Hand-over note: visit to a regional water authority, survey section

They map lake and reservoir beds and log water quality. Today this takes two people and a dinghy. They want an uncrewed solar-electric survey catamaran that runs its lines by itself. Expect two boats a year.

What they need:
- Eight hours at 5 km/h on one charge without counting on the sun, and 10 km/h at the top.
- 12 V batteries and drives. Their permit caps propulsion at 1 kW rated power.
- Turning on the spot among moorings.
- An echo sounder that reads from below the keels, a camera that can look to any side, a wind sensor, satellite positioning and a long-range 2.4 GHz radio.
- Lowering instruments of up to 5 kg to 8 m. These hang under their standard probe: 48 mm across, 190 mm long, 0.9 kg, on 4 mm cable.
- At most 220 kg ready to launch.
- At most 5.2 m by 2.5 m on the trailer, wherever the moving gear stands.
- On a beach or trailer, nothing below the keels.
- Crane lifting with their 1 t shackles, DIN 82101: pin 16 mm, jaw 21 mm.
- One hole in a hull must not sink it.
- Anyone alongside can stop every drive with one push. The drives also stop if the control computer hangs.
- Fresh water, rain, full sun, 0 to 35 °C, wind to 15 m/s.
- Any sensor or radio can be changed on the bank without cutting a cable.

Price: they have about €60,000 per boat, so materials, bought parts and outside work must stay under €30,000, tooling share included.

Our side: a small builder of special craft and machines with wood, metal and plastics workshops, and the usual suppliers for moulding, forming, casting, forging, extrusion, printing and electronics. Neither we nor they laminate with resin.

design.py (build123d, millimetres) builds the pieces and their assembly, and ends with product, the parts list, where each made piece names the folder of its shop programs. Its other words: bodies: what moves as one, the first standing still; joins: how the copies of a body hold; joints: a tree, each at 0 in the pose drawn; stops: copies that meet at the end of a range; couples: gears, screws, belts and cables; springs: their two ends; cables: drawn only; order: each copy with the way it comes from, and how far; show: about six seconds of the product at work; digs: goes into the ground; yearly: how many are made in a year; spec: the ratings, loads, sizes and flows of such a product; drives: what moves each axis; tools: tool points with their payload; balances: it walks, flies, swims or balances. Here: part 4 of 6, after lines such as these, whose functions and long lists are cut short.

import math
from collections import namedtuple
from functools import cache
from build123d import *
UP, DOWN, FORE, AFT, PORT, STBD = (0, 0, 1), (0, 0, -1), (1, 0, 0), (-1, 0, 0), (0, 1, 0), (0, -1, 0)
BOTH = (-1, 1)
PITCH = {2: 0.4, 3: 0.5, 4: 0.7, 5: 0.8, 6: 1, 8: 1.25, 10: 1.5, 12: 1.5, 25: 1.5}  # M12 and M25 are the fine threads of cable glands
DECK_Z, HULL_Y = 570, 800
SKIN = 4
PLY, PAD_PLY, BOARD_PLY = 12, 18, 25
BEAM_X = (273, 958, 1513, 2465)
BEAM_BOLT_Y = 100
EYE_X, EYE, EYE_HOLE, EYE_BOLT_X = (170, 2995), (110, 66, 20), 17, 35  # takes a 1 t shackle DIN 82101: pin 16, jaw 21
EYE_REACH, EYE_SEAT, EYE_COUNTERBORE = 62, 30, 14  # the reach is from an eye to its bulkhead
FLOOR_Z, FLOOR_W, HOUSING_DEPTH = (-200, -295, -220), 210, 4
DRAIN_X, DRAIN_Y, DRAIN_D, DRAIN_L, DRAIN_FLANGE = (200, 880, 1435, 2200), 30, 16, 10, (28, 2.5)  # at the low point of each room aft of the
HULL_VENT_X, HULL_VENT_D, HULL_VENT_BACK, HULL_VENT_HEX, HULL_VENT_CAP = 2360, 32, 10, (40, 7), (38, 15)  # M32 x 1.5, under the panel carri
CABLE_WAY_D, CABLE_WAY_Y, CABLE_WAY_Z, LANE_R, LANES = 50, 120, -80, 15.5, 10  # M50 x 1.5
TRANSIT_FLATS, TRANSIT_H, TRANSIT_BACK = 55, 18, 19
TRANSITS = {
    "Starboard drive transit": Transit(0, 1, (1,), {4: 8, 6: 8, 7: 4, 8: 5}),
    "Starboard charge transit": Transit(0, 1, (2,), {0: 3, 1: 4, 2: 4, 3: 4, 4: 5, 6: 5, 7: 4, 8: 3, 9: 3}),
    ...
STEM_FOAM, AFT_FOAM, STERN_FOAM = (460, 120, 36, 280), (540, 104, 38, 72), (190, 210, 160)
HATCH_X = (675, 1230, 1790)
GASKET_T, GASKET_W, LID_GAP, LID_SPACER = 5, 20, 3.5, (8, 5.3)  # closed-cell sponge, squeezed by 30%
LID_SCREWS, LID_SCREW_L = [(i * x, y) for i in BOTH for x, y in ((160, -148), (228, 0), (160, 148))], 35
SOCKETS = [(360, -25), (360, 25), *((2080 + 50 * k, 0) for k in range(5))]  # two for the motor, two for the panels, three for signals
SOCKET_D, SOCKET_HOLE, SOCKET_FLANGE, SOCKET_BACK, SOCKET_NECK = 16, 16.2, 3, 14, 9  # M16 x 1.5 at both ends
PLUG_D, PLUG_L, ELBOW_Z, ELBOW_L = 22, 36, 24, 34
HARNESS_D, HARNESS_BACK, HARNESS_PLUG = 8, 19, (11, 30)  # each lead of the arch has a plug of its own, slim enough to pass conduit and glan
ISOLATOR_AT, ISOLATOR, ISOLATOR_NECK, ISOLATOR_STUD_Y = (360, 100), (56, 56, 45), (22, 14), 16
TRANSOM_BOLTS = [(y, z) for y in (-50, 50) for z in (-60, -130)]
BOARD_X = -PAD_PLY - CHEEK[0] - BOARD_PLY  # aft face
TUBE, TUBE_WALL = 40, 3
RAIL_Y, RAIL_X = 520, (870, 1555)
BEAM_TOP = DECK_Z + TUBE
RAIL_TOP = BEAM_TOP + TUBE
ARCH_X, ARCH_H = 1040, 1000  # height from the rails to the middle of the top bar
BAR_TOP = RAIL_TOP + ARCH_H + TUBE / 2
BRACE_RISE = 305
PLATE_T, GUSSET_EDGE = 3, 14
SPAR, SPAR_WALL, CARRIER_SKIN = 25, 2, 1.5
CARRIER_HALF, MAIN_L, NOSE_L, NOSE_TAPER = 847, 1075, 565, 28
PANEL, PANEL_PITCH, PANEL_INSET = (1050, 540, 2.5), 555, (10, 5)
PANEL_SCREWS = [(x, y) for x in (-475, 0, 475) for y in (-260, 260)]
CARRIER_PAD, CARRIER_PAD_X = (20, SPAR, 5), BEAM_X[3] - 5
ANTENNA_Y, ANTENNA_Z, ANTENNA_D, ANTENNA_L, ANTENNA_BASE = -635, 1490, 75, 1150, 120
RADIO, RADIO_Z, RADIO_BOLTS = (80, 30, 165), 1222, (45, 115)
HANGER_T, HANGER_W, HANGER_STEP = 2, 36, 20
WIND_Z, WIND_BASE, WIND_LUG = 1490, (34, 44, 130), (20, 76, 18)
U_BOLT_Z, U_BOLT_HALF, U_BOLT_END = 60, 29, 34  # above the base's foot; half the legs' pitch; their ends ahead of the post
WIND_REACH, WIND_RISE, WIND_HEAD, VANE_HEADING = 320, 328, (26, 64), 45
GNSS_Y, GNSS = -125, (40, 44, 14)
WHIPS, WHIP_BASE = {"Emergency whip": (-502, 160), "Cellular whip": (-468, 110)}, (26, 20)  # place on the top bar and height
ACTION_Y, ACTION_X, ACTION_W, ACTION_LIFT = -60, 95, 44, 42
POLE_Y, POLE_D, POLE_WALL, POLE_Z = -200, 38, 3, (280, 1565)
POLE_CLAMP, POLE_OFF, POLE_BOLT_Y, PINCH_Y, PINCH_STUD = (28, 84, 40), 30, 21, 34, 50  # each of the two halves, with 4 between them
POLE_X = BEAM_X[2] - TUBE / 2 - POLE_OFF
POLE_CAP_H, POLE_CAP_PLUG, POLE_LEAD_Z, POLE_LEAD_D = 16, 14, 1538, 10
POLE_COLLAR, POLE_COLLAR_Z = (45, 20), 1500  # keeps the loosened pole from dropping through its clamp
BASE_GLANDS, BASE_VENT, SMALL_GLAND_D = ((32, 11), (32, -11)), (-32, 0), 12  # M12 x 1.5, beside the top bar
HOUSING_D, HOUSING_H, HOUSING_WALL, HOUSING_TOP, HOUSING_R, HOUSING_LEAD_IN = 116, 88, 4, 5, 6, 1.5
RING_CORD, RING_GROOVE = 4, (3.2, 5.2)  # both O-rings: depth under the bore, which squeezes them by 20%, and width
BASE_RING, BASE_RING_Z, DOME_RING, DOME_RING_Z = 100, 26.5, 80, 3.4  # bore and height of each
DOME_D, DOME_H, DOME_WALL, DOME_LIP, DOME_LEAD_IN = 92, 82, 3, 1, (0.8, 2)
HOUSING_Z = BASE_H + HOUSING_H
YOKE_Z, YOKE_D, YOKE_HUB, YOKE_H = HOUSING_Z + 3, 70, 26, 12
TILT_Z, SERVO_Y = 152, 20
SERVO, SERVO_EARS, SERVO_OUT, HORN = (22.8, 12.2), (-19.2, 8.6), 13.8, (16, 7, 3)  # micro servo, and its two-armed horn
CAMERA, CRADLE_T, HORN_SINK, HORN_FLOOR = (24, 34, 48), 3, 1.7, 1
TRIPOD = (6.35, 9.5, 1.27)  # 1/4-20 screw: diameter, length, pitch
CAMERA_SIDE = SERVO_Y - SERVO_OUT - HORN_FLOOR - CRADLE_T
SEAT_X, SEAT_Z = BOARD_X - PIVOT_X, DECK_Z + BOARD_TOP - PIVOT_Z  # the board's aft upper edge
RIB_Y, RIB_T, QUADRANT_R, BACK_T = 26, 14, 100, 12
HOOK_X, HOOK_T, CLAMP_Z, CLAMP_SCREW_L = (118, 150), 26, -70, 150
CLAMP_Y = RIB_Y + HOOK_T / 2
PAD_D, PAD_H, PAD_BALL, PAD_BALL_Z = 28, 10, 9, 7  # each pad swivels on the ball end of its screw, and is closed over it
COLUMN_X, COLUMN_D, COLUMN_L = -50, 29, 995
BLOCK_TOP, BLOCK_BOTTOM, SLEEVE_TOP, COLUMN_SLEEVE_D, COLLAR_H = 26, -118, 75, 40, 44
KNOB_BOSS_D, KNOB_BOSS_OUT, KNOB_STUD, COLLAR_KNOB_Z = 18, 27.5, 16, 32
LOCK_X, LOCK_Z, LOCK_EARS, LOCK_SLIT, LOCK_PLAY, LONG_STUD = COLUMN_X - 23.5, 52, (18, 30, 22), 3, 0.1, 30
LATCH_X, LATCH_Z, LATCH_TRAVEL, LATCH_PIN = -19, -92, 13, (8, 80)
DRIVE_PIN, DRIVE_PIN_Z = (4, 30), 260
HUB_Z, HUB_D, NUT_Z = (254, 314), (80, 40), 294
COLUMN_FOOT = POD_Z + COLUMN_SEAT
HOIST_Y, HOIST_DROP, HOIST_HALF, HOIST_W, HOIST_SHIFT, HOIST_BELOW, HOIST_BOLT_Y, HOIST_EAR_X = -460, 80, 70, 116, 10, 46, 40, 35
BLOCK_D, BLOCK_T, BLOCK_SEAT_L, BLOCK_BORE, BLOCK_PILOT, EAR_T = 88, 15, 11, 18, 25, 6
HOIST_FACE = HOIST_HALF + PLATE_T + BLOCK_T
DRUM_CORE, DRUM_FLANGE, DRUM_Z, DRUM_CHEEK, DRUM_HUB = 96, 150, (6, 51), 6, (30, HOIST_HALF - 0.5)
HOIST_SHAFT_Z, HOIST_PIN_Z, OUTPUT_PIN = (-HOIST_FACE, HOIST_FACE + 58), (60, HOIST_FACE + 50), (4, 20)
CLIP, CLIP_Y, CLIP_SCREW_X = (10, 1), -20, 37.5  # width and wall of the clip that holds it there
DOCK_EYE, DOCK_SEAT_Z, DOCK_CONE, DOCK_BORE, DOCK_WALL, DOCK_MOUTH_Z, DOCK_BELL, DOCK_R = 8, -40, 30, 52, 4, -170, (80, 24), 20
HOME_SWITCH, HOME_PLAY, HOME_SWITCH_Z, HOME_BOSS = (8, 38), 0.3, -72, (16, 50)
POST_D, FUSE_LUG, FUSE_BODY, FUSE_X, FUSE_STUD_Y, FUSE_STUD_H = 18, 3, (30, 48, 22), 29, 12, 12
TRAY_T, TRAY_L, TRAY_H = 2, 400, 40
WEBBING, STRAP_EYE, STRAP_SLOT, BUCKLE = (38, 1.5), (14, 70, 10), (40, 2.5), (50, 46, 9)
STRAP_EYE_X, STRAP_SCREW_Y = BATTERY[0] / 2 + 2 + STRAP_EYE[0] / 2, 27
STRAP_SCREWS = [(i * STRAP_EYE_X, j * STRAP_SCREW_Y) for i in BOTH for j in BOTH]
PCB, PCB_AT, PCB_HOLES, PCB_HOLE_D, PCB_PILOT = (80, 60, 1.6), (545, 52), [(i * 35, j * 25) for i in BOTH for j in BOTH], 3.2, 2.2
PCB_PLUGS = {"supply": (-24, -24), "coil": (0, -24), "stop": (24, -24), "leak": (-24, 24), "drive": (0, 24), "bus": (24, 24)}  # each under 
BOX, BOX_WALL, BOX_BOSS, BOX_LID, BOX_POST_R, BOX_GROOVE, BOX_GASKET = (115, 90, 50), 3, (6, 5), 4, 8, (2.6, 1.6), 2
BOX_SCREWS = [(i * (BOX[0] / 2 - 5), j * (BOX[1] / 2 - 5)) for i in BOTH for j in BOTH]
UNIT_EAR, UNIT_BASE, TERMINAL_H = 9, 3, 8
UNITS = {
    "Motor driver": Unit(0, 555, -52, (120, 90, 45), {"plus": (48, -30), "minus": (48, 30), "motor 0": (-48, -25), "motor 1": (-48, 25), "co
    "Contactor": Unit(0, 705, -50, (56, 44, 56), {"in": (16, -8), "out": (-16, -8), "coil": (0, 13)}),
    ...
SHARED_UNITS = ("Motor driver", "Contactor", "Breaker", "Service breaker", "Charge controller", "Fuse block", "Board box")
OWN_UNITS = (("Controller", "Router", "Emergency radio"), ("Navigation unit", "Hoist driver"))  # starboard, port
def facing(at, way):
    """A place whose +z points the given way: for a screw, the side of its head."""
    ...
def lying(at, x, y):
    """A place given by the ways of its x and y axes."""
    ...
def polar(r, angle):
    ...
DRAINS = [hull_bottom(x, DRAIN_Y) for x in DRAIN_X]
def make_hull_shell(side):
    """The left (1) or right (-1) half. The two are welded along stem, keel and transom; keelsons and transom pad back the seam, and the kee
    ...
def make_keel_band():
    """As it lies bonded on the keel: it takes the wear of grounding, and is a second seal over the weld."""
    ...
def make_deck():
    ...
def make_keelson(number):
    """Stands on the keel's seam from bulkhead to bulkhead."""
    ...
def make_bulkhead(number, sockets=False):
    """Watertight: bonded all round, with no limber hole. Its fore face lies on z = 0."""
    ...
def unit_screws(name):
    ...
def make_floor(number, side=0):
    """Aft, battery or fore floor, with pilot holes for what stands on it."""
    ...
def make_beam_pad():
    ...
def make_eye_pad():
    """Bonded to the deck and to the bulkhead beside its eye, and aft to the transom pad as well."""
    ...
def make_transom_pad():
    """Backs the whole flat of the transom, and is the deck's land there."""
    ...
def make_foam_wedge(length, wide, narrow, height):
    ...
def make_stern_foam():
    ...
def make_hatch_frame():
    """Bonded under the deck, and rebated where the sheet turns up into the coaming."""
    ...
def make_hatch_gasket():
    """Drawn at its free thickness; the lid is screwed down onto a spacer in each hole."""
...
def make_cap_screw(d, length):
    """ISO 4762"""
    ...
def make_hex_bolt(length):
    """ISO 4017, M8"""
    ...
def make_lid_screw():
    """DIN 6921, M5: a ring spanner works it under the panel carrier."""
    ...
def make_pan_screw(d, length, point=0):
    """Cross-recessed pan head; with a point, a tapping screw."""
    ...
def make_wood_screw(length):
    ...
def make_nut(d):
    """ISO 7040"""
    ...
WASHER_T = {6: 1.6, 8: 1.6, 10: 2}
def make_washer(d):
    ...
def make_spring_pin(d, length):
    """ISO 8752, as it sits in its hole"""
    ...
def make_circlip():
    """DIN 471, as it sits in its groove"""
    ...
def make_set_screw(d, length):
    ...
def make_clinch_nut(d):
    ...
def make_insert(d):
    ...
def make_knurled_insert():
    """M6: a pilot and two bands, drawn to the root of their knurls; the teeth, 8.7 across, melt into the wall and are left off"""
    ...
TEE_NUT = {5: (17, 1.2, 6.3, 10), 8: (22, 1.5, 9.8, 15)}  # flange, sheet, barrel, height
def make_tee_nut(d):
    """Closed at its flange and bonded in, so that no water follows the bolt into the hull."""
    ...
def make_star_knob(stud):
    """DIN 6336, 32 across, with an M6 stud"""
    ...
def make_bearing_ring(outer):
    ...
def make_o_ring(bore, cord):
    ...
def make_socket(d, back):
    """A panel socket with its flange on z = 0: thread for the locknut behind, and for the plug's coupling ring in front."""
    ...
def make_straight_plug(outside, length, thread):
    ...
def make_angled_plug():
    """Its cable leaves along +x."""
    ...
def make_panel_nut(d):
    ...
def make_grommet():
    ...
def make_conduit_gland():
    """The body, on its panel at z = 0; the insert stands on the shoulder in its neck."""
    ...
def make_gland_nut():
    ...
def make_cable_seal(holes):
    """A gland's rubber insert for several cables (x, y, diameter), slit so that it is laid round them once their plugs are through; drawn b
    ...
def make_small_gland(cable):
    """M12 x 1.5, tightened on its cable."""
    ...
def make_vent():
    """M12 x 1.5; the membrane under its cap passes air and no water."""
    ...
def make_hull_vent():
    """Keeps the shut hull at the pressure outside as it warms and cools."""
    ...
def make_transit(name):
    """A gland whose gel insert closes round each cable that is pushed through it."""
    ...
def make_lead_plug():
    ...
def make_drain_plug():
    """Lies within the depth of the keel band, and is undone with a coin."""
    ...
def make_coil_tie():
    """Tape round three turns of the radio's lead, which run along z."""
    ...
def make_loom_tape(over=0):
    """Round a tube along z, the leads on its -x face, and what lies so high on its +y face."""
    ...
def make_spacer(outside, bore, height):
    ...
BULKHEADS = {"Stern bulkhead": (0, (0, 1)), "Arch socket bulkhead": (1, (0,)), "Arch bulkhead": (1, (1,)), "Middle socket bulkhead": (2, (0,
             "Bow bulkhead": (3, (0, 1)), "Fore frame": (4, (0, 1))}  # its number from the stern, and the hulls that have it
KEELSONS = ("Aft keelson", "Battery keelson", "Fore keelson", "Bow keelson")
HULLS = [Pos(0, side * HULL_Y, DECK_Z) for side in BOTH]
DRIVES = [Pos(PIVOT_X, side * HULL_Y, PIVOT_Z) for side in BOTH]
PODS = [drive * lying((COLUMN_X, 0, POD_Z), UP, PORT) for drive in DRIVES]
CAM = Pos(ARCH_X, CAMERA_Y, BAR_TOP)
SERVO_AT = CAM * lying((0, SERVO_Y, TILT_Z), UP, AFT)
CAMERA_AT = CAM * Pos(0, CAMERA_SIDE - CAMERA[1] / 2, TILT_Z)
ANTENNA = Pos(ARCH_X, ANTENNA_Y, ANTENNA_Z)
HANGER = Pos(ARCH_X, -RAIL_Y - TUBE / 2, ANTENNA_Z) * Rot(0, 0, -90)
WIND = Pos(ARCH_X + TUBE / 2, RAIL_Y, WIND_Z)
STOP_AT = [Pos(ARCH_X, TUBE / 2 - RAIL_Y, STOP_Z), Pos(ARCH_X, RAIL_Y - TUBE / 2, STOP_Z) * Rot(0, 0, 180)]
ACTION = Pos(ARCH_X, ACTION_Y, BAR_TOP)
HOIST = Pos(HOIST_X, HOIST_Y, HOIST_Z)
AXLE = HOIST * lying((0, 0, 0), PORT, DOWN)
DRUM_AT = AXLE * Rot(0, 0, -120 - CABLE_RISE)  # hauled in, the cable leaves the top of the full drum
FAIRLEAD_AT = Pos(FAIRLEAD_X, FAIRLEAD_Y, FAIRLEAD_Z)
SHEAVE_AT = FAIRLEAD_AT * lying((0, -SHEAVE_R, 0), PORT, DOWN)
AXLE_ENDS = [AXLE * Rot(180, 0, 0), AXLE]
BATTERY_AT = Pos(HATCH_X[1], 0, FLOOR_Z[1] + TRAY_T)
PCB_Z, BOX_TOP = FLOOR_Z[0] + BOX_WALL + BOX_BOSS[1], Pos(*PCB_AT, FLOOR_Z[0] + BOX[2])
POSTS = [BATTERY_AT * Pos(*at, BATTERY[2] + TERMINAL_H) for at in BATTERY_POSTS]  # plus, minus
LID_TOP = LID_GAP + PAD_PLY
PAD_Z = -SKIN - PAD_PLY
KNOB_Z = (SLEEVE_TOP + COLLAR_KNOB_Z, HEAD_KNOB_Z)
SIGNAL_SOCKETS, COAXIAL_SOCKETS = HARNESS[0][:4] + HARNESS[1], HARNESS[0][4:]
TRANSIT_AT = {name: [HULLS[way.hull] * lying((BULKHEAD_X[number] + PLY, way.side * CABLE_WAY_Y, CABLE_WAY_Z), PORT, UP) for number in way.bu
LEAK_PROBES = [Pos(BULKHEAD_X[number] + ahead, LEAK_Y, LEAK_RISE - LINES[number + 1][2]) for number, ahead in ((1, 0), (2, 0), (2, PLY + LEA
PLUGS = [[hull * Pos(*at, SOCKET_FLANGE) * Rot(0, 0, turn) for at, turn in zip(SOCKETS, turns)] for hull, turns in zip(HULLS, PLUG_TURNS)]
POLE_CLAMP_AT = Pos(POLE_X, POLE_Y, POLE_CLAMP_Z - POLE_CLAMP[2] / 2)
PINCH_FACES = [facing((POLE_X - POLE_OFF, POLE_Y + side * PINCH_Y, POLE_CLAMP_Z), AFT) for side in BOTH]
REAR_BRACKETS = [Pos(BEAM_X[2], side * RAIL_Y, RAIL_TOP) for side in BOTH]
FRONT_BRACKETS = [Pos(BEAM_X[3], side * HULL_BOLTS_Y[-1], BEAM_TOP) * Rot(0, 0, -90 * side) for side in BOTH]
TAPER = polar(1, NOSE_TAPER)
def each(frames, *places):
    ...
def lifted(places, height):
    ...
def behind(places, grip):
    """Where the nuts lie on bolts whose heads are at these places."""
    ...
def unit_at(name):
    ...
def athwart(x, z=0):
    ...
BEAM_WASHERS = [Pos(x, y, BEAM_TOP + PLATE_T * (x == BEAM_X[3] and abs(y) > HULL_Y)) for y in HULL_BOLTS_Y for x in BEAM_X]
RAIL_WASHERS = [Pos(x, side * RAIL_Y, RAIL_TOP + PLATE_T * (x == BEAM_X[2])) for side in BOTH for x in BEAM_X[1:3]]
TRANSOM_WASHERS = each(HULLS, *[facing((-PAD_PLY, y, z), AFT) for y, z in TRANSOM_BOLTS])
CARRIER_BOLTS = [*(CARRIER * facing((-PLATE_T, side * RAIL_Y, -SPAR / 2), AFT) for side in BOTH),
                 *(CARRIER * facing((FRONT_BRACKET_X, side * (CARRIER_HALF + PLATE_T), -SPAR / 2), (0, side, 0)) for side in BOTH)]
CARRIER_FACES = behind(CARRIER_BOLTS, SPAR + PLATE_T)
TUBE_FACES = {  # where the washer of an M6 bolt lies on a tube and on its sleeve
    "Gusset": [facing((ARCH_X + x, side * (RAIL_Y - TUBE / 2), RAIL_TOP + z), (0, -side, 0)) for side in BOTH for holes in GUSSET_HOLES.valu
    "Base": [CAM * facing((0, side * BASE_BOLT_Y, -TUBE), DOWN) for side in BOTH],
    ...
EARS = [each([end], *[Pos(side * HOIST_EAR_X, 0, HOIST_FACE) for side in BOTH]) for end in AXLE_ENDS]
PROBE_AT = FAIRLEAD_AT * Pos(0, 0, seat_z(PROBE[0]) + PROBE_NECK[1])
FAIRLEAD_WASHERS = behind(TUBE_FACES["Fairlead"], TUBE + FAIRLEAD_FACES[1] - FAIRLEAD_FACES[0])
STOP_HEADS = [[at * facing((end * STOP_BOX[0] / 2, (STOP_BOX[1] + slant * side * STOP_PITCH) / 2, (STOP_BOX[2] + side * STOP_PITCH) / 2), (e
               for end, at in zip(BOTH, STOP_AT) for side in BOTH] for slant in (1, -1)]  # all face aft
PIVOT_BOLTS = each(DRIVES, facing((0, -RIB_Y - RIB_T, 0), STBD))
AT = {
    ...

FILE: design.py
    "Plate screw": each(HULLS, *[facing((0, y, z), FORE) for y, z in CHEEK_SCREWS]),
    "Board screw": each(HULLS, *[facing((BOARD_X, y, z), AFT) for y, z in CHEEK_SCREWS]),
    "Beam tee nut": each(HULLS, *[facing((x, side * BEAM_BOLT_Y, PAD_Z), DOWN) for x in BEAM_X for side in BOTH]),
    "Transom tee nut": each(HULLS, *[facing((SKIN + PAD_PLY, y, z), FORE) for y, z in TRANSOM_BOLTS]),
    "Hatch tee nut": each(HULLS, *[facing((x + dx, y, -SKIN - PLY), DOWN) for x in HATCH_X for dx, y in LID_SCREWS]),
    "Lid screw": each(HULLS, *[Pos(x + dx, y, LID_TOP) for x in HATCH_X for dx, y in LID_SCREWS]),
    "Eye tee nut": each(HULLS, *[facing((x + side * EYE_BOLT_X, 0, PAD_Z), DOWN) for x in EYE_X for side in BOTH]),
    "Eye bolt": each(HULLS, *[Pos(x + side * EYE_BOLT_X, 0, EYE_SEAT) for x in EYE_X for side in BOTH]),
    "Transom washer": TRANSOM_WASHERS,
    "Transom bolt": lifted(TRANSOM_WASHERS, WASHER_T[8]),
    "Motor socket": each(HULLS, *[Pos(*at, 0) for at in SOCKETS[:2]]),
    "Deck socket": each(HULLS, *[Pos(*at, 0) for at in SOCKETS[2:]]),
    "Socket nut": each(HULLS, *[facing((*at, -SKIN), DOWN) for at in SOCKETS]),
    "Motor plug": [at for plugs in PLUGS for at in plugs[:2]],
    "Deck plug": [at for plugs in PLUGS for at in plugs[2:]],
    "Harness socket": SIGNAL_SOCKETS,
    "Coaxial socket": COAXIAL_SOCKETS,
    "Harness nut": behind(SIGNAL_SOCKETS + COAXIAL_SOCKETS, PLY),
    "Harness plug": lifted(SIGNAL_SOCKETS, SOCKET_FLANGE),
    "Coaxial plug": lifted(COAXIAL_SOCKETS, SOCKET_FLANGE),
    **TRANSIT_AT,
    "Transit nut": behind([at for places in TRANSIT_AT.values() for at in places], PLY),
    "Isolator": each(HULLS, Pos(*ISOLATOR_AT, -SKIN)),
    "Isolator nut": each(HULLS, Pos(*ISOLATOR_AT, 0)),
    "Hull vent": each(HULLS, Pos(HULL_VENT_X, 0, 0)),
    "Vent nut": each(HULLS, facing((HULL_VENT_X, 0, -SKIN), DOWN)),
    "Drain plug": each(HULLS, *[facing(at, out) for at, out in DRAINS]),
    "Drain nut": each(HULLS, *[facing(at + out * SKIN * out.Z, -out) for at, out in DRAINS]),

    "Battery tray": each(HULLS, BATTERY_AT * Pos(0, 0, -TRAY_T) * Rot(0, 0, 90)),
    "Battery": each(HULLS, BATTERY_AT),
    "Battery strap": each(HULLS, BATTERY_AT),
    "Strap eye": each(HULLS, *[BATTERY_AT * Pos(side * STRAP_EYE_X, 0) for side in BOTH]),
    "Plus boot": each(HULLS, POSTS[0]),
    "Minus boot": each(HULLS, POSTS[1]),
    "Terminal fuse": each(HULLS, POSTS[0]),
    "Terminal bolt": each(HULLS, POSTS[0] * Pos(0, 0, FUSE_LUG), POSTS[1]),
    "Strap screw": each(HULLS, *[BATTERY_AT * Pos(*at, STRAP_EYE[2]) for at in STRAP_SCREWS]),
    **{name: each(HULLS, unit_at(name)) for name in SHARED_UNITS},
    **{name: [hull * unit_at(name)] for hull, names in zip(HULLS, OWN_UNITS) for name in names},
    "Unit screw": [hull * Pos(*at, FLOOR_Z[UNITS[name].floor] + UNIT_BASE) for hull, own in zip(HULLS, OWN_UNITS) for name in SHARED_UNITS + own for at in unit_screws(name)],
    "Watchdog board": each(HULLS, Pos(*PCB_AT, PCB_Z)),
    "PCB screw": each(HULLS, *[Pos(*PCB_AT, PCB_Z + PCB[2]) * Pos(*at, 0) for at in PCB_HOLES]),
    "Box lid": each(HULLS, BOX_TOP),
    "Box gasket": each(HULLS, BOX_TOP * Pos(0, 0, BOX_GROOVE[1])),
    "Box screw": each(HULLS, *[BOX_TOP * Pos(*at, BOX_LID) for at in BOX_SCREWS]),
    "Box gland": each(HULLS, *[BOX_TOP * Pos(*at, BOX_LID) for at in PCB_PLUGS.values()]),
    "Box nut": each(HULLS, *[BOX_TOP * facing((*at, 0), DOWN) for at in PCB_PLUGS.values()]),
    "Leak probe": each(HULLS, *LEAK_PROBES),

    **{name: [athwart(x, DECK_Z + TUBE / 2)] for name, x in zip(("Stern beam", "Arch beam", "Middle beam", "Front beam"), BEAM_X)},
    "Beam sleeve": [Pos(x, y, DECK_Z + TUBE_WALL) for y in HULL_BOLTS_Y for x in BEAM_X],
    "Beam washer": BEAM_WASHERS,
    "Beam bolt": lifted([at for at in BEAM_WASHERS if at.position.Z == BEAM_TOP], WASHER_T[8]),
    "Bracket bolt": lifted(FRONT_BRACKETS, PLATE_T + WASHER_T[8]),
    "Rail": [Pos(0, side * RAIL_Y, BEAM_TOP + TUBE / 2) for side in BOTH],
    "Rail sleeve": [Pos(x, side * RAIL_Y, DECK_Z + TUBE_WALL) for side in BOTH for x in BEAM_X[1:3]],
    "Rail washer": RAIL_WASHERS,
    "Rail bolt": lifted(RAIL_WASHERS, WASHER_T[8]),
    "Rail nut": [facing((x, side * RAIL_Y, DECK_Z), DOWN) for side in BOTH for x in BEAM_X[1:3]],
    "Starboard post": [lying((ARCH_X, -RAIL_Y, RAIL_TOP), UP, PORT)],
    "Port post": [lying((ARCH_X, RAIL_Y, RAIL_TOP), UP, STBD)],
    "Top bar": [lying((ARCH_X, 0, RAIL_TOP + ARCH_H), PORT, DOWN)],
    "Brace": [lying((ARCH_X + TUBE / 2, side * RAIL_Y, RAIL_TOP + BRACE_RISE), (1, 0, -1), (1, 0, 1)) for side in BOTH],
    **{name: [lying((ARCH_X, side * (RAIL_Y + TUBE / 2) + PLATE_T * (side > 0), RAIL_TOP), FORE, UP) for side in BOTH] for name in GUSSET_HOLES},
    **{name: [face for faces in TUBE_FACES.values() for face in faces] for name in ("Tube sleeve", "Tube washer")},
    **{f"{name} bolt": lifted(faces, WASHER_T[6]) for name, faces in TUBE_FACES.items()},
    "Gusset nut": behind(TUBE_FACES["Gusset"], TUBE + PLATE_T),

    **{name: [CARRIER * athwart(x - SPAR / 2, -SPAR / 2)] for name, x in (("Rear spar", SPAR), ("Middle spar", MAIN_L), ("Nose spar", MAIN_L + NOSE_L))},
    **{name: [CARRIER * Pos(x, side * y, -SPAR / 2) for side in BOTH]
       for name, x, y in (("Side stringer", 0, CARRIER_HALF - SPAR / 2), ("Inner stringer", 0, PANEL_PITCH / 2), ("Nose stringer", MAIN_L, PANEL_PITCH / 2))},
    "Nose edge": [CARRIER * lying((MAIN_L, side * (CARRIER_HALF - SPAR / 2 / TAPER[0]), -SPAR / 2), (TAPER[0], -side * TAPER[1], 0), (TAPER[1], side * TAPER[0], 0)) for side in BOTH],
    "Main skin": [CARRIER],
    "Nose skin": [CARRIER],
    "Rear bracket": REAR_BRACKETS,
    "Front bracket": FRONT_BRACKETS,
    "Carrier pad": [Pos(CARRIER_PAD_X, side * PANEL_PITCH / 2, BEAM_TOP) for side in BOTH],
    "Carrier bolt": CARRIER_BOLTS,
    **{name: CARRIER_FACES for name in ("Spar sleeve", "Spar washer")},
    "Carrier nut": lifted(CARRIER_FACES, WASHER_T[6]),
    **{name: each([CARRIER], *PANELS) for name in ("Solar laminate", "Solar cells", "Junction box")},

    "Panel nut": each(each([CARRIER], *PANELS), *[facing((*at, -CARRIER_SKIN), DOWN) for at in PANEL_SCREWS]),
    "Panel screw": each(each([CARRIER], *PANELS), *[Pos(*at, PANEL[2]) for at in PANEL_SCREWS]),

    **{name: DRIVES for name in ("Clamp bracket", "Tilt block", "Latch rod", "Motor head")},
    "Clamp pad": each(DRIVES, *[facing((SEAT_X + BOARD_PLY, side * CLAMP_Y, CLAMP_Z), FORE) for side in BOTH]),
    "Clamp screw": each(DRIVES, *[lying((SEAT_X + BOARD_PLY + PAD_BALL_Z, side * CLAMP_Y, CLAMP_Z), UP, STBD) for side in BOTH]),
    "Pivot bolt": PIVOT_BOLTS,
    "Pivot nut": behind(PIVOT_BOLTS, 2 * (RIB_Y + RIB_T)),
    "Latch spring": each(DRIVES, Pos(LATCH_X, 0, BLOCK_TOP)),
    "Lock knob": each(DRIVES, facing((LOCK_X, -LOCK_EARS[1] / 2, LOCK_Z), STBD)),
    "Depth collar": lifted(DRIVES, SLEEVE_TOP),
    "Column knob": each(DRIVES, *[facing((COLUMN_X - COLUMN_D / 2 - KNOB_STUD, 0, z), AFT) for z in KNOB_Z]),
    "Column": each(DRIVES, Pos(COLUMN_X, 0, COLUMN_FOOT)),
    "Tiller": each(DRIVES, Pos(TILLER_X, 0, TILLER_Z)),
    **{name: PODS for name in ("Pod", "Propeller shaft", "Propeller")},
    "Propeller washer": lifted(PODS, NUT_Z),
    "Propeller nut": lifted(PODS, NUT_Z + WASHER_T[10]),

    **{name: [CAM] for name in ("Camera base", "Camera housing", "Camera yoke")},
    "Housing screw": [CAM * facing((*polar(HOUSING_D / 2, a), BASE_SCREW_Z), (*polar(1, a), 0)) for a in BASE_SCREW_ANGLES],
    "Base seal": lifted([CAM], BASE_RING_Z),
    **{name: [CAM * facing((*at, 0), DOWN)] for name, at in zip(("Motor gland", "Camera gland", "Base vent"), (*BASE_GLANDS, BASE_VENT))},
    **{name: lifted([CAM], HOUSING_Z) for name in ("Dome", "Dome flange")},
    "Dome insert": [CAM * Pos(*at, HOUSING_Z) for at in DOME_SCREWS],
    "Dome screw": [CAM * Pos(*at, HOUSING_Z + DOME_WALL) for at in DOME_SCREWS],
    "Dome seal": lifted([CAM], HOUSING_Z + DOME_RING_Z),
    "Dome lid": lifted([CAM], HOUSING_Z + DOME_H),
    **{name: lifted([CAM], STEPPER_Z) for name in ("Pan stator", "Pan shaft")},
    "Stepper screw": [CAM * Pos(*at, HOUSING_Z) for at in STEPPER_SCREWS],
    "Yoke insert": [CAM * facing((-YOKE_HUB / 2, 0, YOKE_SCREW_Z), AFT)],
    "Yoke screw": [CAM * facing((-STEPPER_FLAT - 10, 0, YOKE_SCREW_Z), AFT)],
    **{name: [SERVO_AT] for name in ("Servo case", "Servo output", "Servo horn")},
    "Servo screw": [SERVO_AT * Pos(x, 0, 2.5) for x in SERVO_EARS],
    "Horn screw": [CAM * facing((0, CAMERA_SIDE + HORN_SINK, TILT_Z), STBD)],
    "Camera cradle": lifted([CAM], TILT_Z),
    **{name: [CAMERA_AT] for name in ("Camera", "Camera lens")},
    "Camera screw": [CAMERA_AT * facing((CRADLE_BACK - CRADLE_T, 0, 0), AFT)],

    **{name: [ANTENNA] for name in ("Antenna radome", "Antenna foot")},
    "Radio hanger": [HANGER],
    "Radio": [Pos(ARCH_X, ANTENNA_Y, RADIO_Z)],
    "Radio screw": [HANGER * facing((HANGER_OUT - HANGER_T, 0, RADIO_Z - ANTENNA_Z + z), AFT) for z in RADIO_BOLTS],
    "Wind arm": [WIND],
    "U-bolt": lifted([WIND], U_BOLT_Z),
    "U-bolt nut": [WIND * facing((WIND_LUG[0], side * U_BOLT_HALF, U_BOLT_Z), FORE) for side in BOTH],
    "Wind vane": [WIND * Pos(WIND_REACH, 0, WIND_TOP) * Rot(0, 0, VANE_HEADING)],
    "Wind cups": [WIND * Pos(WIND_REACH, 0, WIND_FOOT) * Rot(0, 0, 15)],
    "Stop box": STOP_AT,
    "Stop button": STOP_HEADS[0],
    "Pilot lamp": STOP_HEADS[1],
    **{name: [Pos(ARCH_X, y, BAR_TOP)] for name, (y, _) in WHIPS.items()},
    "Satellite antenna": [Pos(ARCH_X, GNSS_Y, BAR_TOP)],
    "Action clamp": [ACTION],
    "Action camera": [ACTION * Pos(ACTION_X, 0, ACTION_LIFT)],
    "Action bolt": [ACTION * facing((ACTION_X, 0, -3), DOWN)],
    "Action insert": lifted([ACTION], JAW_Z),
    "Action knob": [ACTION * facing((0, 0, -TUBE - LONG_STUD), DOWN)],
    **{name: [Pos(POLE_X, POLE_Y, POLE_Z[0])] for name in ("Sounder pole", "Echo sounder")},
    "Grommet": [facing((POLE_X - POLE_D / 2, POLE_Y, POLE_LEAD_Z), AFT)],
    "Pole collar": [Pos(POLE_X, POLE_Y, POLE_COLLAR_Z)],
    "Pole cap": [Pos(POLE_X, POLE_Y, POLE_Z[1])],
    "Pole clamp": [POLE_CLAMP_AT],
    "Pole jaw": [POLE_CLAMP_AT * Rot(0, 0, 180)],
    "Pinch washer": PINCH_FACES,
    "Pinch knob": lifted(PINCH_FACES, WASHER_T[6]),

    "Hoist bracket": [HOIST],
    "Hoist nut": behind(TUBE_FACES["Hoist"], TUBE + PLATE_T),
    "Bearing block": lifted(AXLE_ENDS, HOIST_HALF + PLATE_T),
    **{name: lifted(AXLE_ENDS, HOIST_FACE - BLOCK_SEAT_L) for name in ("Hoist bearing outer", "Hoist bearing inner")},
    **{name: [DRUM_AT] for name in ("Hoist drum", "Hoist shaft", "Cable clip")},
    "Shaft circlip": lifted([DRUM_AT], CIRCLIP_FLANKS[0]),
    "Hoist gearmotor": lifted([AXLE], HOIST_FACE),
    "Hoist output": lifted([DRUM_AT], HOIST_FACE),
    "Slip ring stator": lifted([AXLE], -HOIST_HALF),
    **{name: lifted([DRUM_AT], -HOIST_HALF) for name in ("Slip ring rotor", "Terminal tape")},
    "Slip ring screw": EARS[0],
    "Ear bolt": lifted(EARS[1], EAR_T),
    "Ear nut": behind(EARS[1], BLOCK_T + PLATE_T),
    "Drum pin": [DRUM_AT * facing((0, DRUM_HUB[0] / 2, HOIST_PIN_Z[0]), STBD)],
    "Clip screw": [DRUM_AT * facing((CLIP_SCREW_X, CLIP_Y, DRUM_Z[0] - 2 * CLIP[1]), DOWN)],
    "Output pin": [DRUM_AT * facing((0, OUTPUT_PIN[1] / 2, HOIST_PIN_Z[1]), STBD)],
    "Fairlead": [FAIRLEAD_AT],
    **{name: [SHEAVE_AT] for name in ("Sheave", "Sheave bush")},
    "Fairlead washer": FAIRLEAD_WASHERS,
    "Fairlead nut": lifted(FAIRLEAD_WASHERS, WASHER_T[6]),
    "Home switch": [FAIRLEAD_AT * facing((0, -DOCK_BORE / 2, HOME_SWITCH_Z), STBD)],
    "Switch plug": [AXLE * Pos(0, 0, HOIST_FACE) * facing(SWITCH_PORT, FORE)],
    **{name: [PROBE_AT] for name in ("Probe", "Line stopper")},
}


def placed(name, piece):
    return [at * piece for at in AT[name]]


if __name__ == "__main__":
    assembly = Compound(children=[
        *placed("Right hull shell", make_hull_shell(-1)),  # Right hull shell
        *placed("Left hull shell", make_hull_shell(1)),  # Left hull shell
        *placed("Deck", make_deck()),  # Deck
        *placed("Keel band", make_keel_band()),  # Keel band
        *placed("Stern bulkhead", make_bulkhead(0)),  # Stern bulkhead
        *placed("Arch socket bulkhead", make_bulkhead(1, sockets=True)),  # Arch socket bulkhead
        *placed("Arch bulkhead", make_bulkhead(1)),  # Arch bulkhead
        *placed("Middle socket bulkhead", make_bulkhead(2, sockets=True)),  # Middle socket bulkhead
        *placed("Middle bulkhead", make_bulkhead(2)),  # Middle bulkhead
        *placed("Bow bulkhead", make_bulkhead(3)),  # Bow bulkhead
        *placed("Fore frame", make_bulkhead(4)),  # Fore frame
        *placed("Aft keelson", make_keelson(0)),  # Aft keelson
        *placed("Battery keelson", make_keelson(1)),  # Battery keelson
        *placed("Fore keelson", make_keelson(2)),  # Fore keelson
        *placed("Bow keelson", make_keelson(3)),  # Bow keelson
        *placed("Aft floor", make_floor(0)),  # Aft floor
        *placed("Battery floor", make_floor(1)),  # Battery floor
        *placed("Starboard floor", make_floor(2, 0)),  # Starboard floor
        *placed("Port floor", make_floor(2, 1)),  # Port floor
        *placed("Beam pad", make_beam_pad()),  # Beam pad
        *placed("Eye pad", make_eye_pad()),  # Eye pad
        *placed("Transom pad", make_transom_pad()),  # Transom pad
        *placed("Aft foam", make_foam_wedge(*AFT_FOAM)),  # Aft foam
        *placed("Stem foam", make_foam_wedge(*STEM_FOAM)),  # Stem foam
        *placed("Stern foam", make_stern_foam()),  # Stern foam
        *placed("Hatch frame", make_hatch_frame()),  # Hatch frame
        *placed("Hatch gasket", make_hatch_gasket()),  # Hatch gasket
        *placed("Lid spacer", make_spacer(*LID_SPACER, LID_GAP)),  # Lid spacer
        *placed("Hatch lid", make_hatch_lid()),  # Hatch lid
        *placed("Conduit lid", make_hatch_lid(conduit=True)),  # Conduit lid
        *placed("Conduit spigot", make_conduit_spigot()),  # Conduit spigot
        *placed("Conduit gland", make_conduit_gland()),  # Conduit gland
        *placed("Gland nut", make_gland_nut()),  # Gland nut
        *placed("Aft conduit seal", make_cable_seal(CONDUIT_LEADS[0])),  # Aft conduit seal
        *placed("Middle conduit seal", make_cable_seal(CONDUIT_LEADS[1])),  # Middle conduit seal
        *placed("Aft conduit", make_conduit(0)),  # Aft conduit
        *placed("Middle conduit", make_conduit(1)),  # Middle conduit
        *placed("Conduit boot", make_conduit_boot()),  # Conduit boot
        *placed("Coil tie", make_coil_tie()),  # Coil tie
        *placed("Coil tape", make_coil_tie()),  # Coil tape
        *placed("Post tape", make_loom_tape()),  # Post tape
        *placed("Bar tape", make_loom_tape(GNSS[2])),  # Bar tape
        *placed("Lifting eye", make_lifting_eye()),  # Lifting eye
        *placed("Transom plate", make_transom_plate()),  # Transom plate
        *placed("Mount cheek", make_mount_cheek()),  # Mount cheek
        *placed("Cheek strip", make_cheek_strip()),  # Cheek strip
        *placed("Motor board", make_motor_board()),  # Motor board
        *placed("Plate screw", make_wood_screw(50)),  # Plate screw
        *placed("Board screw", make_wood_screw(50)),  # Board screw
        *placed("Beam tee nut", make_tee_nut(8)),  # Beam tee nut
        *placed("Transom tee nut", make_tee_nut(8)),  # Transom tee nut
        *placed("Hatch tee nut", make_tee_nut(5)),  # Hatch tee nut
        *placed("Lid screw", make_lid_screw()),  # Lid screw
        *placed("Eye tee nut", make_tee_nut(8)),  # Eye tee nut
        *placed("Eye bolt", make_cap_screw(8, 50)),  # Eye bolt
        *placed("Transom washer", make_washer(8)),  # Transom washer
        *placed("Transom bolt", make_hex_bolt(40)),  # Transom bolt
        *placed("Motor socket", make_socket(SOCKET_D, SOCKET_BACK)),  # Motor socket
        *placed("Deck socket", make_socket(SOCKET_D, SOCKET_BACK)),  # Deck socket
        *placed("Socket nut", make_panel_nut(SOCKET_D)),  # Socket nut
        *placed("Motor plug", make_straight_plug(PLUG_D, PLUG_L, SOCKET_D)),  # Motor plug
        *placed("Deck plug", make_angled_plug()),  # Deck plug
        *placed("Harness socket", make_socket(HARNESS_D, HARNESS_BACK)),  # Harness socket
        *placed("Coaxial socket", make_socket(HARNESS_D, HARNESS_BACK)),  # Coaxial socket
        *placed("Harness nut", make_panel_nut(HARNESS_D)),  # Harness nut
        *placed("Harness plug", make_lead_plug()),  # Harness plug
        *placed("Coaxial plug", make_lead_plug()),  # Coaxial plug
        *placed("Starboard drive transit", make_transit("Starboard drive transit")),  # Starboard drive transit
        *placed("Starboard charge transit", make_transit("Starboard charge transit")),  # Starboard charge transit
        *placed("Starboard service transit", make_transit("Starboard service transit")),  # Starboard service transit
        *placed("Port drive transit", make_transit("Port drive transit")),  # Port drive transit
        *placed("Port charge transit", make_transit("Port charge transit")),  # Port charge transit
        *placed("Port service transit", make_transit("Port service transit")),  # Port service transit
        *placed("Transit nut", make_panel_nut(CABLE_WAY_D)),  # Transit nut
        *placed("Isolator", make_isolator()),  # Isolator
        *placed("Isolator nut", make_panel_nut(ISOLATOR_NECK[0])),  # Isolator nut
        *placed("Hull vent", make_hull_vent()),  # Hull vent
        *placed("Vent nut", make_panel_nut(HULL_VENT_D)),  # Vent nut
        *placed("Drain plug", make_drain_plug()),  # Drain plug
        *placed("Drain nut", make_panel_nut(DRAIN_D)),  # Drain nut
        *placed("Battery tray", make_battery_tray()),  # Battery tray
        *placed("Battery", make_battery()),  # Battery
        *placed("Battery strap", make_battery_strap()),  # Battery strap
        *placed("Strap eye", make_strap_eye()),  # Strap eye
        *placed("Terminal fuse", make_terminal_fuse()),  # Terminal fuse
        *placed("Terminal bolt", make_hex_bolt(12)),  # Terminal bolt
        *placed("Plus boot", make_plus_boot()),  # Plus boot
        *placed("Minus boot", make_minus_boot()),  # Minus boot
        *placed("Strap screw", make_pan_screw(4.2, 22, 3.4)),  # Strap screw
        *placed("Motor driver", make_unit("Motor driver")),  # Motor driver
        *placed("Contactor", make_unit("Contactor")),  # Contactor
        *placed("Breaker", make_unit("Breaker")),  # Breaker
        *placed("Service breaker", make_unit("Service breaker")),  # Service breaker
        *placed("Charge controller", make_unit("Charge controller")),  # Charge controller
        *placed("Fuse block", make_unit("Fuse block")),  # Fuse block
        *placed("Controller", make_unit("Controller")),  # Controller
        *placed("Router", make_unit("Router")),  # Router
        *placed("Navigation unit", make_unit("Navigation unit")),  # Navigation unit
        *placed("Emergency radio", make_unit("Emergency radio")),  # Emergency radio
        *placed("Hoist driver", make_unit("Hoist driver")),  # Hoist driver
        *placed("Unit screw", make_pan_screw(4.2, 13, 3.4)),  # Unit screw
        *placed("Watchdog board", make_watchdog_board()),  # Watchdog board
        *placed("Board box", make_board_box()),  # Board box
        *placed("Box lid", make_box_lid()),  # Box lid
        *placed("Box gasket", make_box_gasket()),  # Box gasket
        *placed("Box screw", make_pan_screw(4, 12)),  # Box screw
        *placed("Box gland", make_small_gland(4)),  # Box gland
        *placed("Box nut", make_panel_nut(SMALL_GLAND_D)),  # Box nut
        *placed("PCB screw", make_pan_screw(2.9, 6.5, 2.3)),  # PCB screw
        *placed("Leak probe", make_leak_probe()),  # Leak probe
        *placed("Stern beam", make_open_tube("Stern beam")),  # Stern beam
        *placed("Arch beam", make_open_tube("Arch beam")),  # Arch beam
        *placed("Middle beam", make_open_tube("Middle beam")),  # Middle beam
        *placed("Front beam", make_open_tube("Front beam")),  # Front beam
        *placed("Beam sleeve", make_crush_sleeve(1)),  # Beam sleeve
        *placed("Beam washer", make_washer(8)),  # Beam washer
        *placed("Beam bolt", make_hex_bolt(60)),  # Beam bolt
        *placed("Bracket bolt", make_hex_bolt(65)),  # Bracket bolt
        *placed("Rail", make_open_tube("Rail")),  # Rail
        *placed("Rail sleeve", make_crush_sleeve(2)),  # Rail sleeve
        *placed("Rail washer", make_washer(8)),  # Rail washer
        *placed("Rail bolt", make_hex_bolt(100)),  # Rail bolt
        *placed("Rail nut", make_nut(8)),  # Rail nut
        *placed("Starboard post", make_tube("Starboard post")),  # Starboard post
        *placed("Port post", make_tube("Port post")),  # Port post
        *placed("Top bar", make_tube("Top bar")),  # Top bar
        *placed("Brace", make_tube("Brace")),  # Brace
        *placed("Knee gusset", make_gusset("Knee gusset")),  # Knee gusset
        *placed("Post gusset", make_gusset("Post gusset")),  # Post gusset
        *placed("Brace gusset", make_gusset("Brace gusset")),  # Brace gusset
        *placed("Tube sleeve", make_bolt_sleeve(TUBE)),  # Tube sleeve
        *placed("Tube washer", make_washer(6)),  # Tube washer
        *placed("Gusset bolt", make_cap_screw(6, 55)),  # Gusset bolt
        *placed("Base bolt", make_cap_screw(6, 55)),  # Base bolt
        *placed("Antenna bolt", make_cap_screw(6, 55)),  # Antenna bolt
        *placed("Stop bolt", make_cap_screw(6, 55)),  # Stop bolt
        *placed("Pole bolt", make_cap_screw(6, 55)),  # Pole bolt
        *placed("Gusset nut", make_nut(6)),  # Gusset nut
        *placed("Rear spar", make_open_tube("Rear spar")),  # Rear spar
        *placed("Middle spar", make_open_tube("Middle spar")),  # Middle spar
        *placed("Nose spar", make_open_tube("Nose spar")),  # Nose spar
        *placed("Side stringer", make_tube("Side stringer")),  # Side stringer
        *placed("Inner stringer", make_tube("Inner stringer")),  # Inner stringer
        *placed("Nose stringer", make_tube("Nose stringer")),  # Nose stringer
        *placed("Nose edge", make_tube("Nose edge")),  # Nose edge
        *placed("Main skin", make_main_skin()),  # Main skin
        *placed("Nose skin", make_nose_skin()),  # Nose skin
        *placed("Rear bracket", make_carrier_bracket("Rear bracket")),  # Rear bracket
        *placed("Front bracket", make_carrier_bracket("Front bracket")),  # Front bracket
        *placed("Carrier pad", make_carrier_pad()),  # Carrier pad
        *placed("Carrier bolt", make_cap_screw(6, 40)),  # Carrier bolt
        *placed("Spar sleeve", make_bolt_sleeve(SPAR)),  # Spar sleeve
        *placed("Spar washer", make_washer(6)),  # Spar washer
        *placed("Carrier nut", make_nut(6)),  # Carrier nut
        *placed("Solar laminate", make_solar_laminate()),  # Solar laminate
        *placed("Solar cells", make_solar_cells()),  # Solar cells
        *placed("Junction box", make_junction_box()),  # Junction box
        *placed("Panel nut", make_clinch_nut(4)),  # Panel nut
        *placed("Panel screw", make_pan_screw(4, 8)),  # Panel screw
        *placed("Clamp bracket", make_clamp_bracket()),  # Clamp bracket
        *placed("Tilt block", make_tilt_block()),  # Tilt block
        *placed("Motor head", make_motor_head()),  # Motor head
        *placed("Clamp pad", make_clamp_pad()),  # Clamp pad
        *placed("Clamp screw", make_clamp_screw()),  # Clamp screw
        *placed("Pivot bolt", make_hex_bolt(90)),  # Pivot bolt
        *placed("Pivot nut", make_nut(8)),  # Pivot nut
        *placed("Latch rod", make_latch_rod()),  # Latch rod
        *placed("Latch spring", make_latch_spring()),  # Latch spring
        *placed("Lock knob", make_star_knob(LONG_STUD)),  # Lock knob
        *placed("Depth collar", make_depth_collar()),  # Depth collar
        *placed("Column knob", make_star_knob(KNOB_STUD)),  # Column knob
        *placed("Column", make_column()),  # Column
        *placed("Tiller", make_tiller()),  # Tiller
        *placed("Pod", make_pod()),  # Pod
        *placed("Propeller shaft", make_propeller_shaft()),  # Propeller shaft
        *placed("Propeller", make_propeller()),  # Propeller
        *placed("Propeller washer", make_washer(10)),  # Propeller washer
        *placed("Propeller nut", make_nut(10)),  # Propeller nut
        *placed("Camera base", make_camera_base()),  # Camera base
        *placed("Camera housing", make_camera_housing()),  # Camera housing
        *placed("Camera yoke", make_camera_yoke()),  # Camera yoke
        *placed("Housing screw", make_pan_screw(3, 10)),  # Housing screw
        *placed("Base seal", make_o_ring(BASE_RING, RING_CORD)),  # Base seal
        *placed("Motor gland", make_small_gland(4)),  # Motor gland
        *placed("Camera gland", make_small_gland(3)),  # Camera gland
        *placed("Base vent", make_vent()),  # Base vent
        *placed("Dome", make_dome()),  # Dome
        *placed("Dome seal", make_o_ring(DOME_RING, RING_CORD)),  # Dome seal
        *placed("Dome flange", make_dome_flange()),  # Dome flange
        *placed("Dome insert", make_insert(3)),  # Dome insert
        *placed("Dome screw", make_cap_screw(3, 8)),  # Dome screw
        *placed("Dome lid", make_dome_lid()),  # Dome lid
        *placed("Pan stator", make_pan_stator()),  # Pan stator
        *placed("Pan shaft", make_pan_shaft()),  # Pan shaft
        *placed("Stepper screw", make_cap_screw(3, 8)),  # Stepper screw
        *placed("Yoke insert", make_insert(3)),  # Yoke insert
        *placed("Yoke screw", make_set_screw(3, 10)),  # Yoke screw
        *placed("Servo case", make_servo_case()),  # Servo case
        *placed("Servo output", make_servo_output()),  # Servo output
        *placed("Servo horn", make_servo_horn()),  # Servo horn
        *placed("Servo screw", make_pan_screw(2.2, 6.5, 1.8)),  # Servo screw
        *placed("Horn screw", make_pan_screw(2, 6)),  # Horn screw
        *placed("Camera cradle", make_camera_cradle()),  # Camera cradle
        *placed("Camera", make_camera()),  # Camera
        *placed("Camera lens", make_camera_lens()),  # Camera lens
        *placed("Camera screw", make_pan_screw(*TRIPOD[:2])),  # Camera screw
        *placed("Antenna radome", make_antenna_radome()),  # Antenna radome
        *placed("Antenna foot", make_antenna_foot()),  # Antenna foot
        *placed("Radio hanger", make_radio_hanger()),  # Radio hanger
        *placed("Radio", make_radio()),  # Radio
        *placed("Radio screw", make_cap_screw(4, 10)),  # Radio screw
        *placed("Wind arm", make_wind_arm()),  # Wind arm
        *placed("U-bolt", make_u_bolt()),  # U-bolt
        *placed("U-bolt nut", make_nut(6)),  # U-bolt nut
        *placed("Wind vane", make_wind_vane()),  # Wind vane
        *placed("Wind cups", make_wind_cups()),  # Wind cups
        *placed("Stop box", make_stop_box()),  # Stop box
        *placed("Stop button", make_stop_button()),  # Stop button
        *placed("Pilot lamp", make_pilot_lamp()),  # Pilot lamp
        *placed("Emergency whip", make_whip(WHIPS["Emergency whip"][1])),  # Emergency whip
        *placed("Cellular whip", make_whip(WHIPS["Cellular whip"][1])),  # Cellular whip
        *placed("Satellite antenna", make_satellite_antenna()),  # Satellite antenna
        *placed("Action clamp", make_action_clamp()),  # Action clamp
        *placed("Action camera", make_action_camera()),  # Action camera
        *placed("Action bolt", make_cap_screw(6, 55)),  # Action bolt
        *placed("Action insert", make_knurled_insert()),  # Action insert
        *placed("Action knob", make_star_knob(LONG_STUD)),  # Action knob
        *placed("Sounder pole", make_sounder_pole()),  # Sounder pole
        *placed("Echo sounder", make_echo_sounder()),  # Echo sounder
        *placed("Grommet", make_grommet()),  # Grommet
        *placed("Pole cap", make_pole_cap()),  # Pole cap
        *placed("Pole collar", make_pole_collar()),  # Pole collar
        *placed("Pole clamp", make_clamp_half("Pole clamp")),  # Pole clamp
        *placed("Pole jaw", make_clamp_half("Pole jaw")),  # Pole jaw
        *placed("Pinch washer", make_washer(6)),  # Pinch washer
        *placed("Pinch knob", make_star_knob(PINCH_STUD)),  # Pinch knob
        *placed("Hoist bracket", make_hoist_bracket()),  # Hoist bracket
        *placed("Hoist bolt", make_cap_screw(6, 50)),  # Hoist bolt
        *placed("Hoist nut", make_clinch_nut(6)),  # Hoist nut
        *placed("Bearing block", make_bearing_block()),  # Bearing block
        *placed("Hoist bearing outer", make_bearing_ring(outer=True)),  # Hoist bearing outer
        *placed("Hoist bearing inner", make_bearing_ring(outer=False)),  # Hoist bearing inner
        *placed("Hoist drum", make_hoist_drum()),  # Hoist drum
        *placed("Hoist shaft", make_hoist_shaft()),  # Hoist shaft
        *placed("Shaft circlip", make_circlip()),  # Shaft circlip
        *placed("Hoist gearmotor", make_hoist_gearmotor()),  # Hoist gearmotor
        *placed("Hoist output", make_hoist_output()),  # Hoist output
        *placed("Slip ring stator", make_slip_ring_stator()),  # Slip ring stator
        *placed("Slip ring rotor", make_slip_ring_rotor()),  # Slip ring rotor
        *placed("Terminal tape", make_terminal_tape()),  # Terminal tape
        *placed("Slip ring screw", make_cap_screw(6, 25)),  # Slip ring screw
        *placed("Ear bolt", make_cap_screw(6, 30)),  # Ear bolt
        *placed("Ear nut", make_clinch_nut(6)),  # Ear nut
        *placed("Drum pin", make_spring_pin(*DRIVE_PIN)),  # Drum pin
        *placed("Cable clip", make_cable_clip()),  # Cable clip
        *placed("Clip screw", make_pan_screw(4.2, 16, 3.4)),  # Clip screw
        *placed("Output pin", make_spring_pin(*OUTPUT_PIN)),  # Output pin

        *placed("Fairlead", make_fairlead()),  # Fairlead
        *placed("Sheave", make_sheave()),  # Sheave
        *placed("Sheave bush", make_sheave_bush()),  # Sheave bush
        *placed("Fairlead bolt", make_cap_screw(6, 90)),  # Fairlead bolt
        *placed("Fairlead washer", make_washer(6)),  # Fairlead washer
        *placed("Fairlead nut", make_nut(6)),  # Fairlead nut
        *placed("Home switch", make_home_switch()),  # Home switch
        *placed("Switch plug", make_lead_plug()),  # Switch plug
        *placed("Probe", make_probe()),  # Probe
        *placed("Line stopper", make_line_stopper()),  # Line stopper
    ])


# ======== Pieces ========

ALU, SHEET_ALU, STAINLESS = "aluminium 6061-T6", "aluminium 5052-H32", "stainless steel 316"
WHITE, BLACK, SILVER = "#f1f3f2 paint", "#17181a plastic", "#dfe2e4 paint"


def made(material, finish, *names, **more):
    return {name: {"folder": name.lower().replace(" ", "_"), "material": material, "finish": finish, **more} for name in names}


def standard(size, *names):
    return {name: {"bought": size, "material": STAINLESS, "finish": "stainless steel"} for name in names}


def bought(name, sold_as, material, finish, grams, threads=()):
    return {name: {"bought": sold_as, "material": material, "finish": finish, "grams": grams, **({"threads": list(threads)} if threads else {})}}


def thread(d, start, end, male=False, pitch=None):
    return {"male": male, "d": d, "pitch": pitch or PITCH[d], "from": list(start), "to": list(end)}


def taps(holes, d, depth, pitch=None):
    return [thread(d, at, Vector(at) + Vector(way) * depth, pitch=pitch) for at, way in holes]


def tapped(bores):
    return [thread(b.d, b.at, Vector(b.at) + Vector(b.along) * b.tap) for b in bores if b.tap]


def tee_nut(name, d, grams):
    _, sheet, _, height = TEE_NUT[d]
    return bought(name, f"tee nut M{d} x {height}, closed end, stainless steel", STAINLESS, "stainless steel", grams, [thread(d, (0, 0, sheet - height), (0, 0, 0))])


def spring_pin(name, d, length):
    return bought(name, f"slotted spring pin ISO 8752 {d} x {length}, stainless", "stainless spring steel 301", "stainless steel", round(0.06 * length, 1))


def socket(name, sold_as, d, back, grams, pitches=(1.5, 1.5)):
    threads = [thread(d, (0, 0, 0), (0, 0, -back), True, pitches[0]), thread(d, (0, 0, SOCKET_FLANGE), (0, 0, SOCKET_FLANGE + SOCKET_NECK), True, pitches[1])]
    return bought(name, sold_as, "pa6", "light grey plastic", grams, threads)


def plug(name, sold_as, d, grams, pitch=1.5):
    return bought(name, sold_as, "pa6", "light grey plastic", grams, [thread(d, (0, 0, 0), (0, 0, SOCKET_NECK), pitch=pitch)])


def locknut(name, d, grams, pitch=1.5):
    return bought(name, f"locknut M{d} x {pitch}, nylon", "pa6", "light grey plastic", grams, [thread(d, (0, 0, 0), (0, 0, 4), pitch=pitch)])


def transit(name):
    return bought(name, f"multi-cable gland M50 x 1.5 with gel insert and sealing ring, IP68, for {len(TRANSITS[name].cables)} cables", "pa6", "light grey plastic", 75,
                  [thread(CABLE_WAY_D, (0, 0, 0), (0, 0, -TRANSIT_BACK), True, 1.5)])


def trolling_motor(material, finish, grams, threads=()):
    """Parts of the one bought unit, and what each weighs."""
    return {name: bought(name, TROLLING_MOTOR, material, finish, weight, threads)[name] for name, weight in grams.items()}


def star_knob(name, stud):
    return bought(name, f"star knob 32, M6x{stud} stud, DIN 6336", "pa6, glass-filled", BLACK, 16, [thread(6, (0, 0, 0), (0, 0, -stud), male=True)])


SOLAR = "semi-flexible solar panel 18 V 100 W, 1050 x 540"
TROLLING_MOTOR = "transom-mount trolling motor for salt water, 12 V 500 W 1800 rpm, 220 N, complete with bracket, anode and 9 x 3 propeller"
STEPPER_MOTOR = "NEMA stepper motor 17, 42 x 34, hollow D shaft 8, 0.26 N m, 12 V 0.4 A"
SERVO_MOTOR = "hobby servo micro 13 g, metal gears, 0.18 N m"
GEARMOTOR = "worm gear motor 12 V 60 W 7 A 45 rpm, 5 N m, hollow shaft 12, self-locking, with encoder, end switches and an M8 socket for a limit switch, IP67"
SLIP_RING = "through-bore slip ring 12, four ways 2 A, IP67, with four insulated screw terminals in its rotor's collar"
WIND_SENSOR = "wind vane and cup anemometer on its arm, 5 V"
OMNI = "omnidirectional antenna 2.4 GHz 13 dBi"
NET_CAMERA = "network camera, PoE 24 V 2 W"
STOP_STATION = "emergency stop station, two 40 mm heads with 2 NC each, two green 12 V pilot lamps, IP67"
SHEAVE = "rope sheave 66 x 12 for 4 mm, acetal, on a stainless bush 6 x 14"
YELLOW_TAPE = ("insulating tape 15 wide, yellow", "PVC", "#e6cf2e plastic", 1)

PIECES = {
    **made("ASA", "#f1f3f2 plastic", "Right hull shell", "Left hull shell", "Deck"),
    **made("plywood", "plywood", *BULKHEADS, *KEELSONS, "Aft floor", "Battery floor", "Starboard floor", "Port floor",
           "Beam pad", "Eye pad", "Transom pad", "Hatch frame"),
    **made("plywood", WHITE, "Hatch lid", "Conduit lid", "Transom plate", "Mount cheek", "Cheek strip", "Motor board"),
    **made("foam", "#d9cf9f plastic", "Stem foam", "Aft foam", "Stern foam"),  # rigid and closed-cell, for buoyancy
    **made("foam", "grey rubber", "Hatch gasket"),  # EPDM sponge, soft grade ASTM D1056 2A1
    **made("PVC", "#f1f3f2 plastic", "Conduit spigot", threads=tapped([SPIGOT_THREAD])),
    **made(ALU, WHITE, "Lifting eye"),
    **made(ALU, SILVER, *CUTS),
    **made(ALU, "aluminium", "Beam sleeve", "Rail sleeve", "Tube sleeve", "Spar sleeve", "Bearing block", "Pole jaw"),
    **made(ALU, "aluminium", "Pole clamp", threads=tapped(CLAMP_BORES["Pole clamp"])),
    **made(SHEET_ALU, SILVER, *GUSSET_HOLES, *BRACKETS, "Main skin", "Nose skin", "Radio hanger"),
    **made(SHEET_ALU, "aluminium", "Battery tray", "Hoist bracket"),
    **made("PA12", BLACK, "Action clamp"),
    **made("PA12", "white plastic", "Camera yoke", "Camera cradle"),
    **made("PA12", "#c8161d paint", "Camera housing"),
    **made("acetal (POM)", BLACK, "Hoist drum"),
    **made("PA12", BLACK, "Fairlead"),
    **made("PVC", "#8c2230 plastic", "Pole cap"),
    **made("PVC", "#c9b93a plastic", "Pole collar"),
    **made(STAINLESS, "stainless steel", "Hoist shaft"),
    **made(ALU, "#3b3733 anodised", "Sounder pole"),
    **made(ALU, "aluminium", "Camera base", threads=tapped(BASE_BORES)),
    **made("acrylic", "clear", "Dome", "Dome lid", "Dome flange"),
    **made("FR4", "green plastic", "Watchdog board"),
    **made("rubber EPDM", "black rubber", "Carrier pad"),  # solid sheet, 60 Shore A

    **standard("WOOD 4x50", "Plate screw", "Board screw"),
    **standard("ISO7045 M3x10", "Housing screw"), **standard("ISO7045 M4x12", "Box screw"), **standard("ISO7045 M2x6", "Horn screw"),
    **bought("Lid screw", "hexagon flange bolt DIN 6921 M5 x 35, stainless", STAINLESS, "stainless steel", 7, [thread(5, (0, 0, 0), (0, 0, -LID_SCREW_L), male=True)]),
    **standard("ISO4017 M8x40", "Transom bolt"), **standard("ISO4017 M8x60", "Beam bolt"), **standard("ISO4017 M8x65", "Bracket bolt"),
    **standard("ISO4017 M8x12", "Terminal bolt"), **standard("ISO4017 M8x100", "Rail bolt"), **standard("ISO4762 M8x50", "Eye bolt"),
    **standard("ISO7089 M8", "Transom washer", "Beam washer", "Rail washer"),
    **standard("TAPPING 4.2x22", "Strap screw"), **standard("TAPPING 4.2x13", "Unit screw"), **standard("ISO7045 M4x8", "Panel screw"),
    **standard("TAPPING 4.2x16", "Clip screw"), **standard("TAPPING 2.9x6.5", "PCB screw"), **standard("TAPPING 2.2x6.5", "Servo screw"),
    **standard("ISO4762 M6x55", "Gusset bolt", "Base bolt", "Antenna bolt", "Stop bolt", "Action bolt", "Pole bolt"), **standard("ISO4762 M6x50", "Hoist bolt"),
    **standard("ISO4762 M6x40", "Carrier bolt"), **standard("ISO4762 M6x30", "Ear bolt"), **standard("ISO4762 M6x25", "Slip ring screw"),
    **standard("ISO7089 M6", "Tube washer", "Spar washer", "Pinch washer", "Fairlead washer"), **standard("ISO4762 M6x90", "Fairlead bolt"),
    **standard("ISO4762 M4x10", "Radio screw"), **standard("ISO4762 M3x8", "Stepper screw", "Dome screw"),
    **bought("U-bolt", "square U-bolt M6, 52 x 75 inside, stainless", STAINLESS, "stainless steel", 46,
             [thread(6, (U_BOLT_END - 25, side * U_BOLT_HALF, 0), (U_BOLT_END, side * U_BOLT_HALF, 0), male=True) for side in BOTH]),
    **bought("Camera screw", "tripod screw 1/4-20 x 3/8", STAINLESS, "stainless steel", 4, [thread(TRIPOD[0], (0, 0, 0), (0, 0, -TRIPOD[1]), True, TRIPOD[2])]),
    **standard("ISO4026 M3x10", "Yoke screw"),
    **standard("ISO7040 M6", "Gusset nut", "Carrier nut", "U-bolt nut", "Fairlead nut"), **standard("ISO7040 M8", "Rail nut"),
    **spring_pin("Drum pin", *DRIVE_PIN), **spring_pin("Output pin", *OUTPUT_PIN),
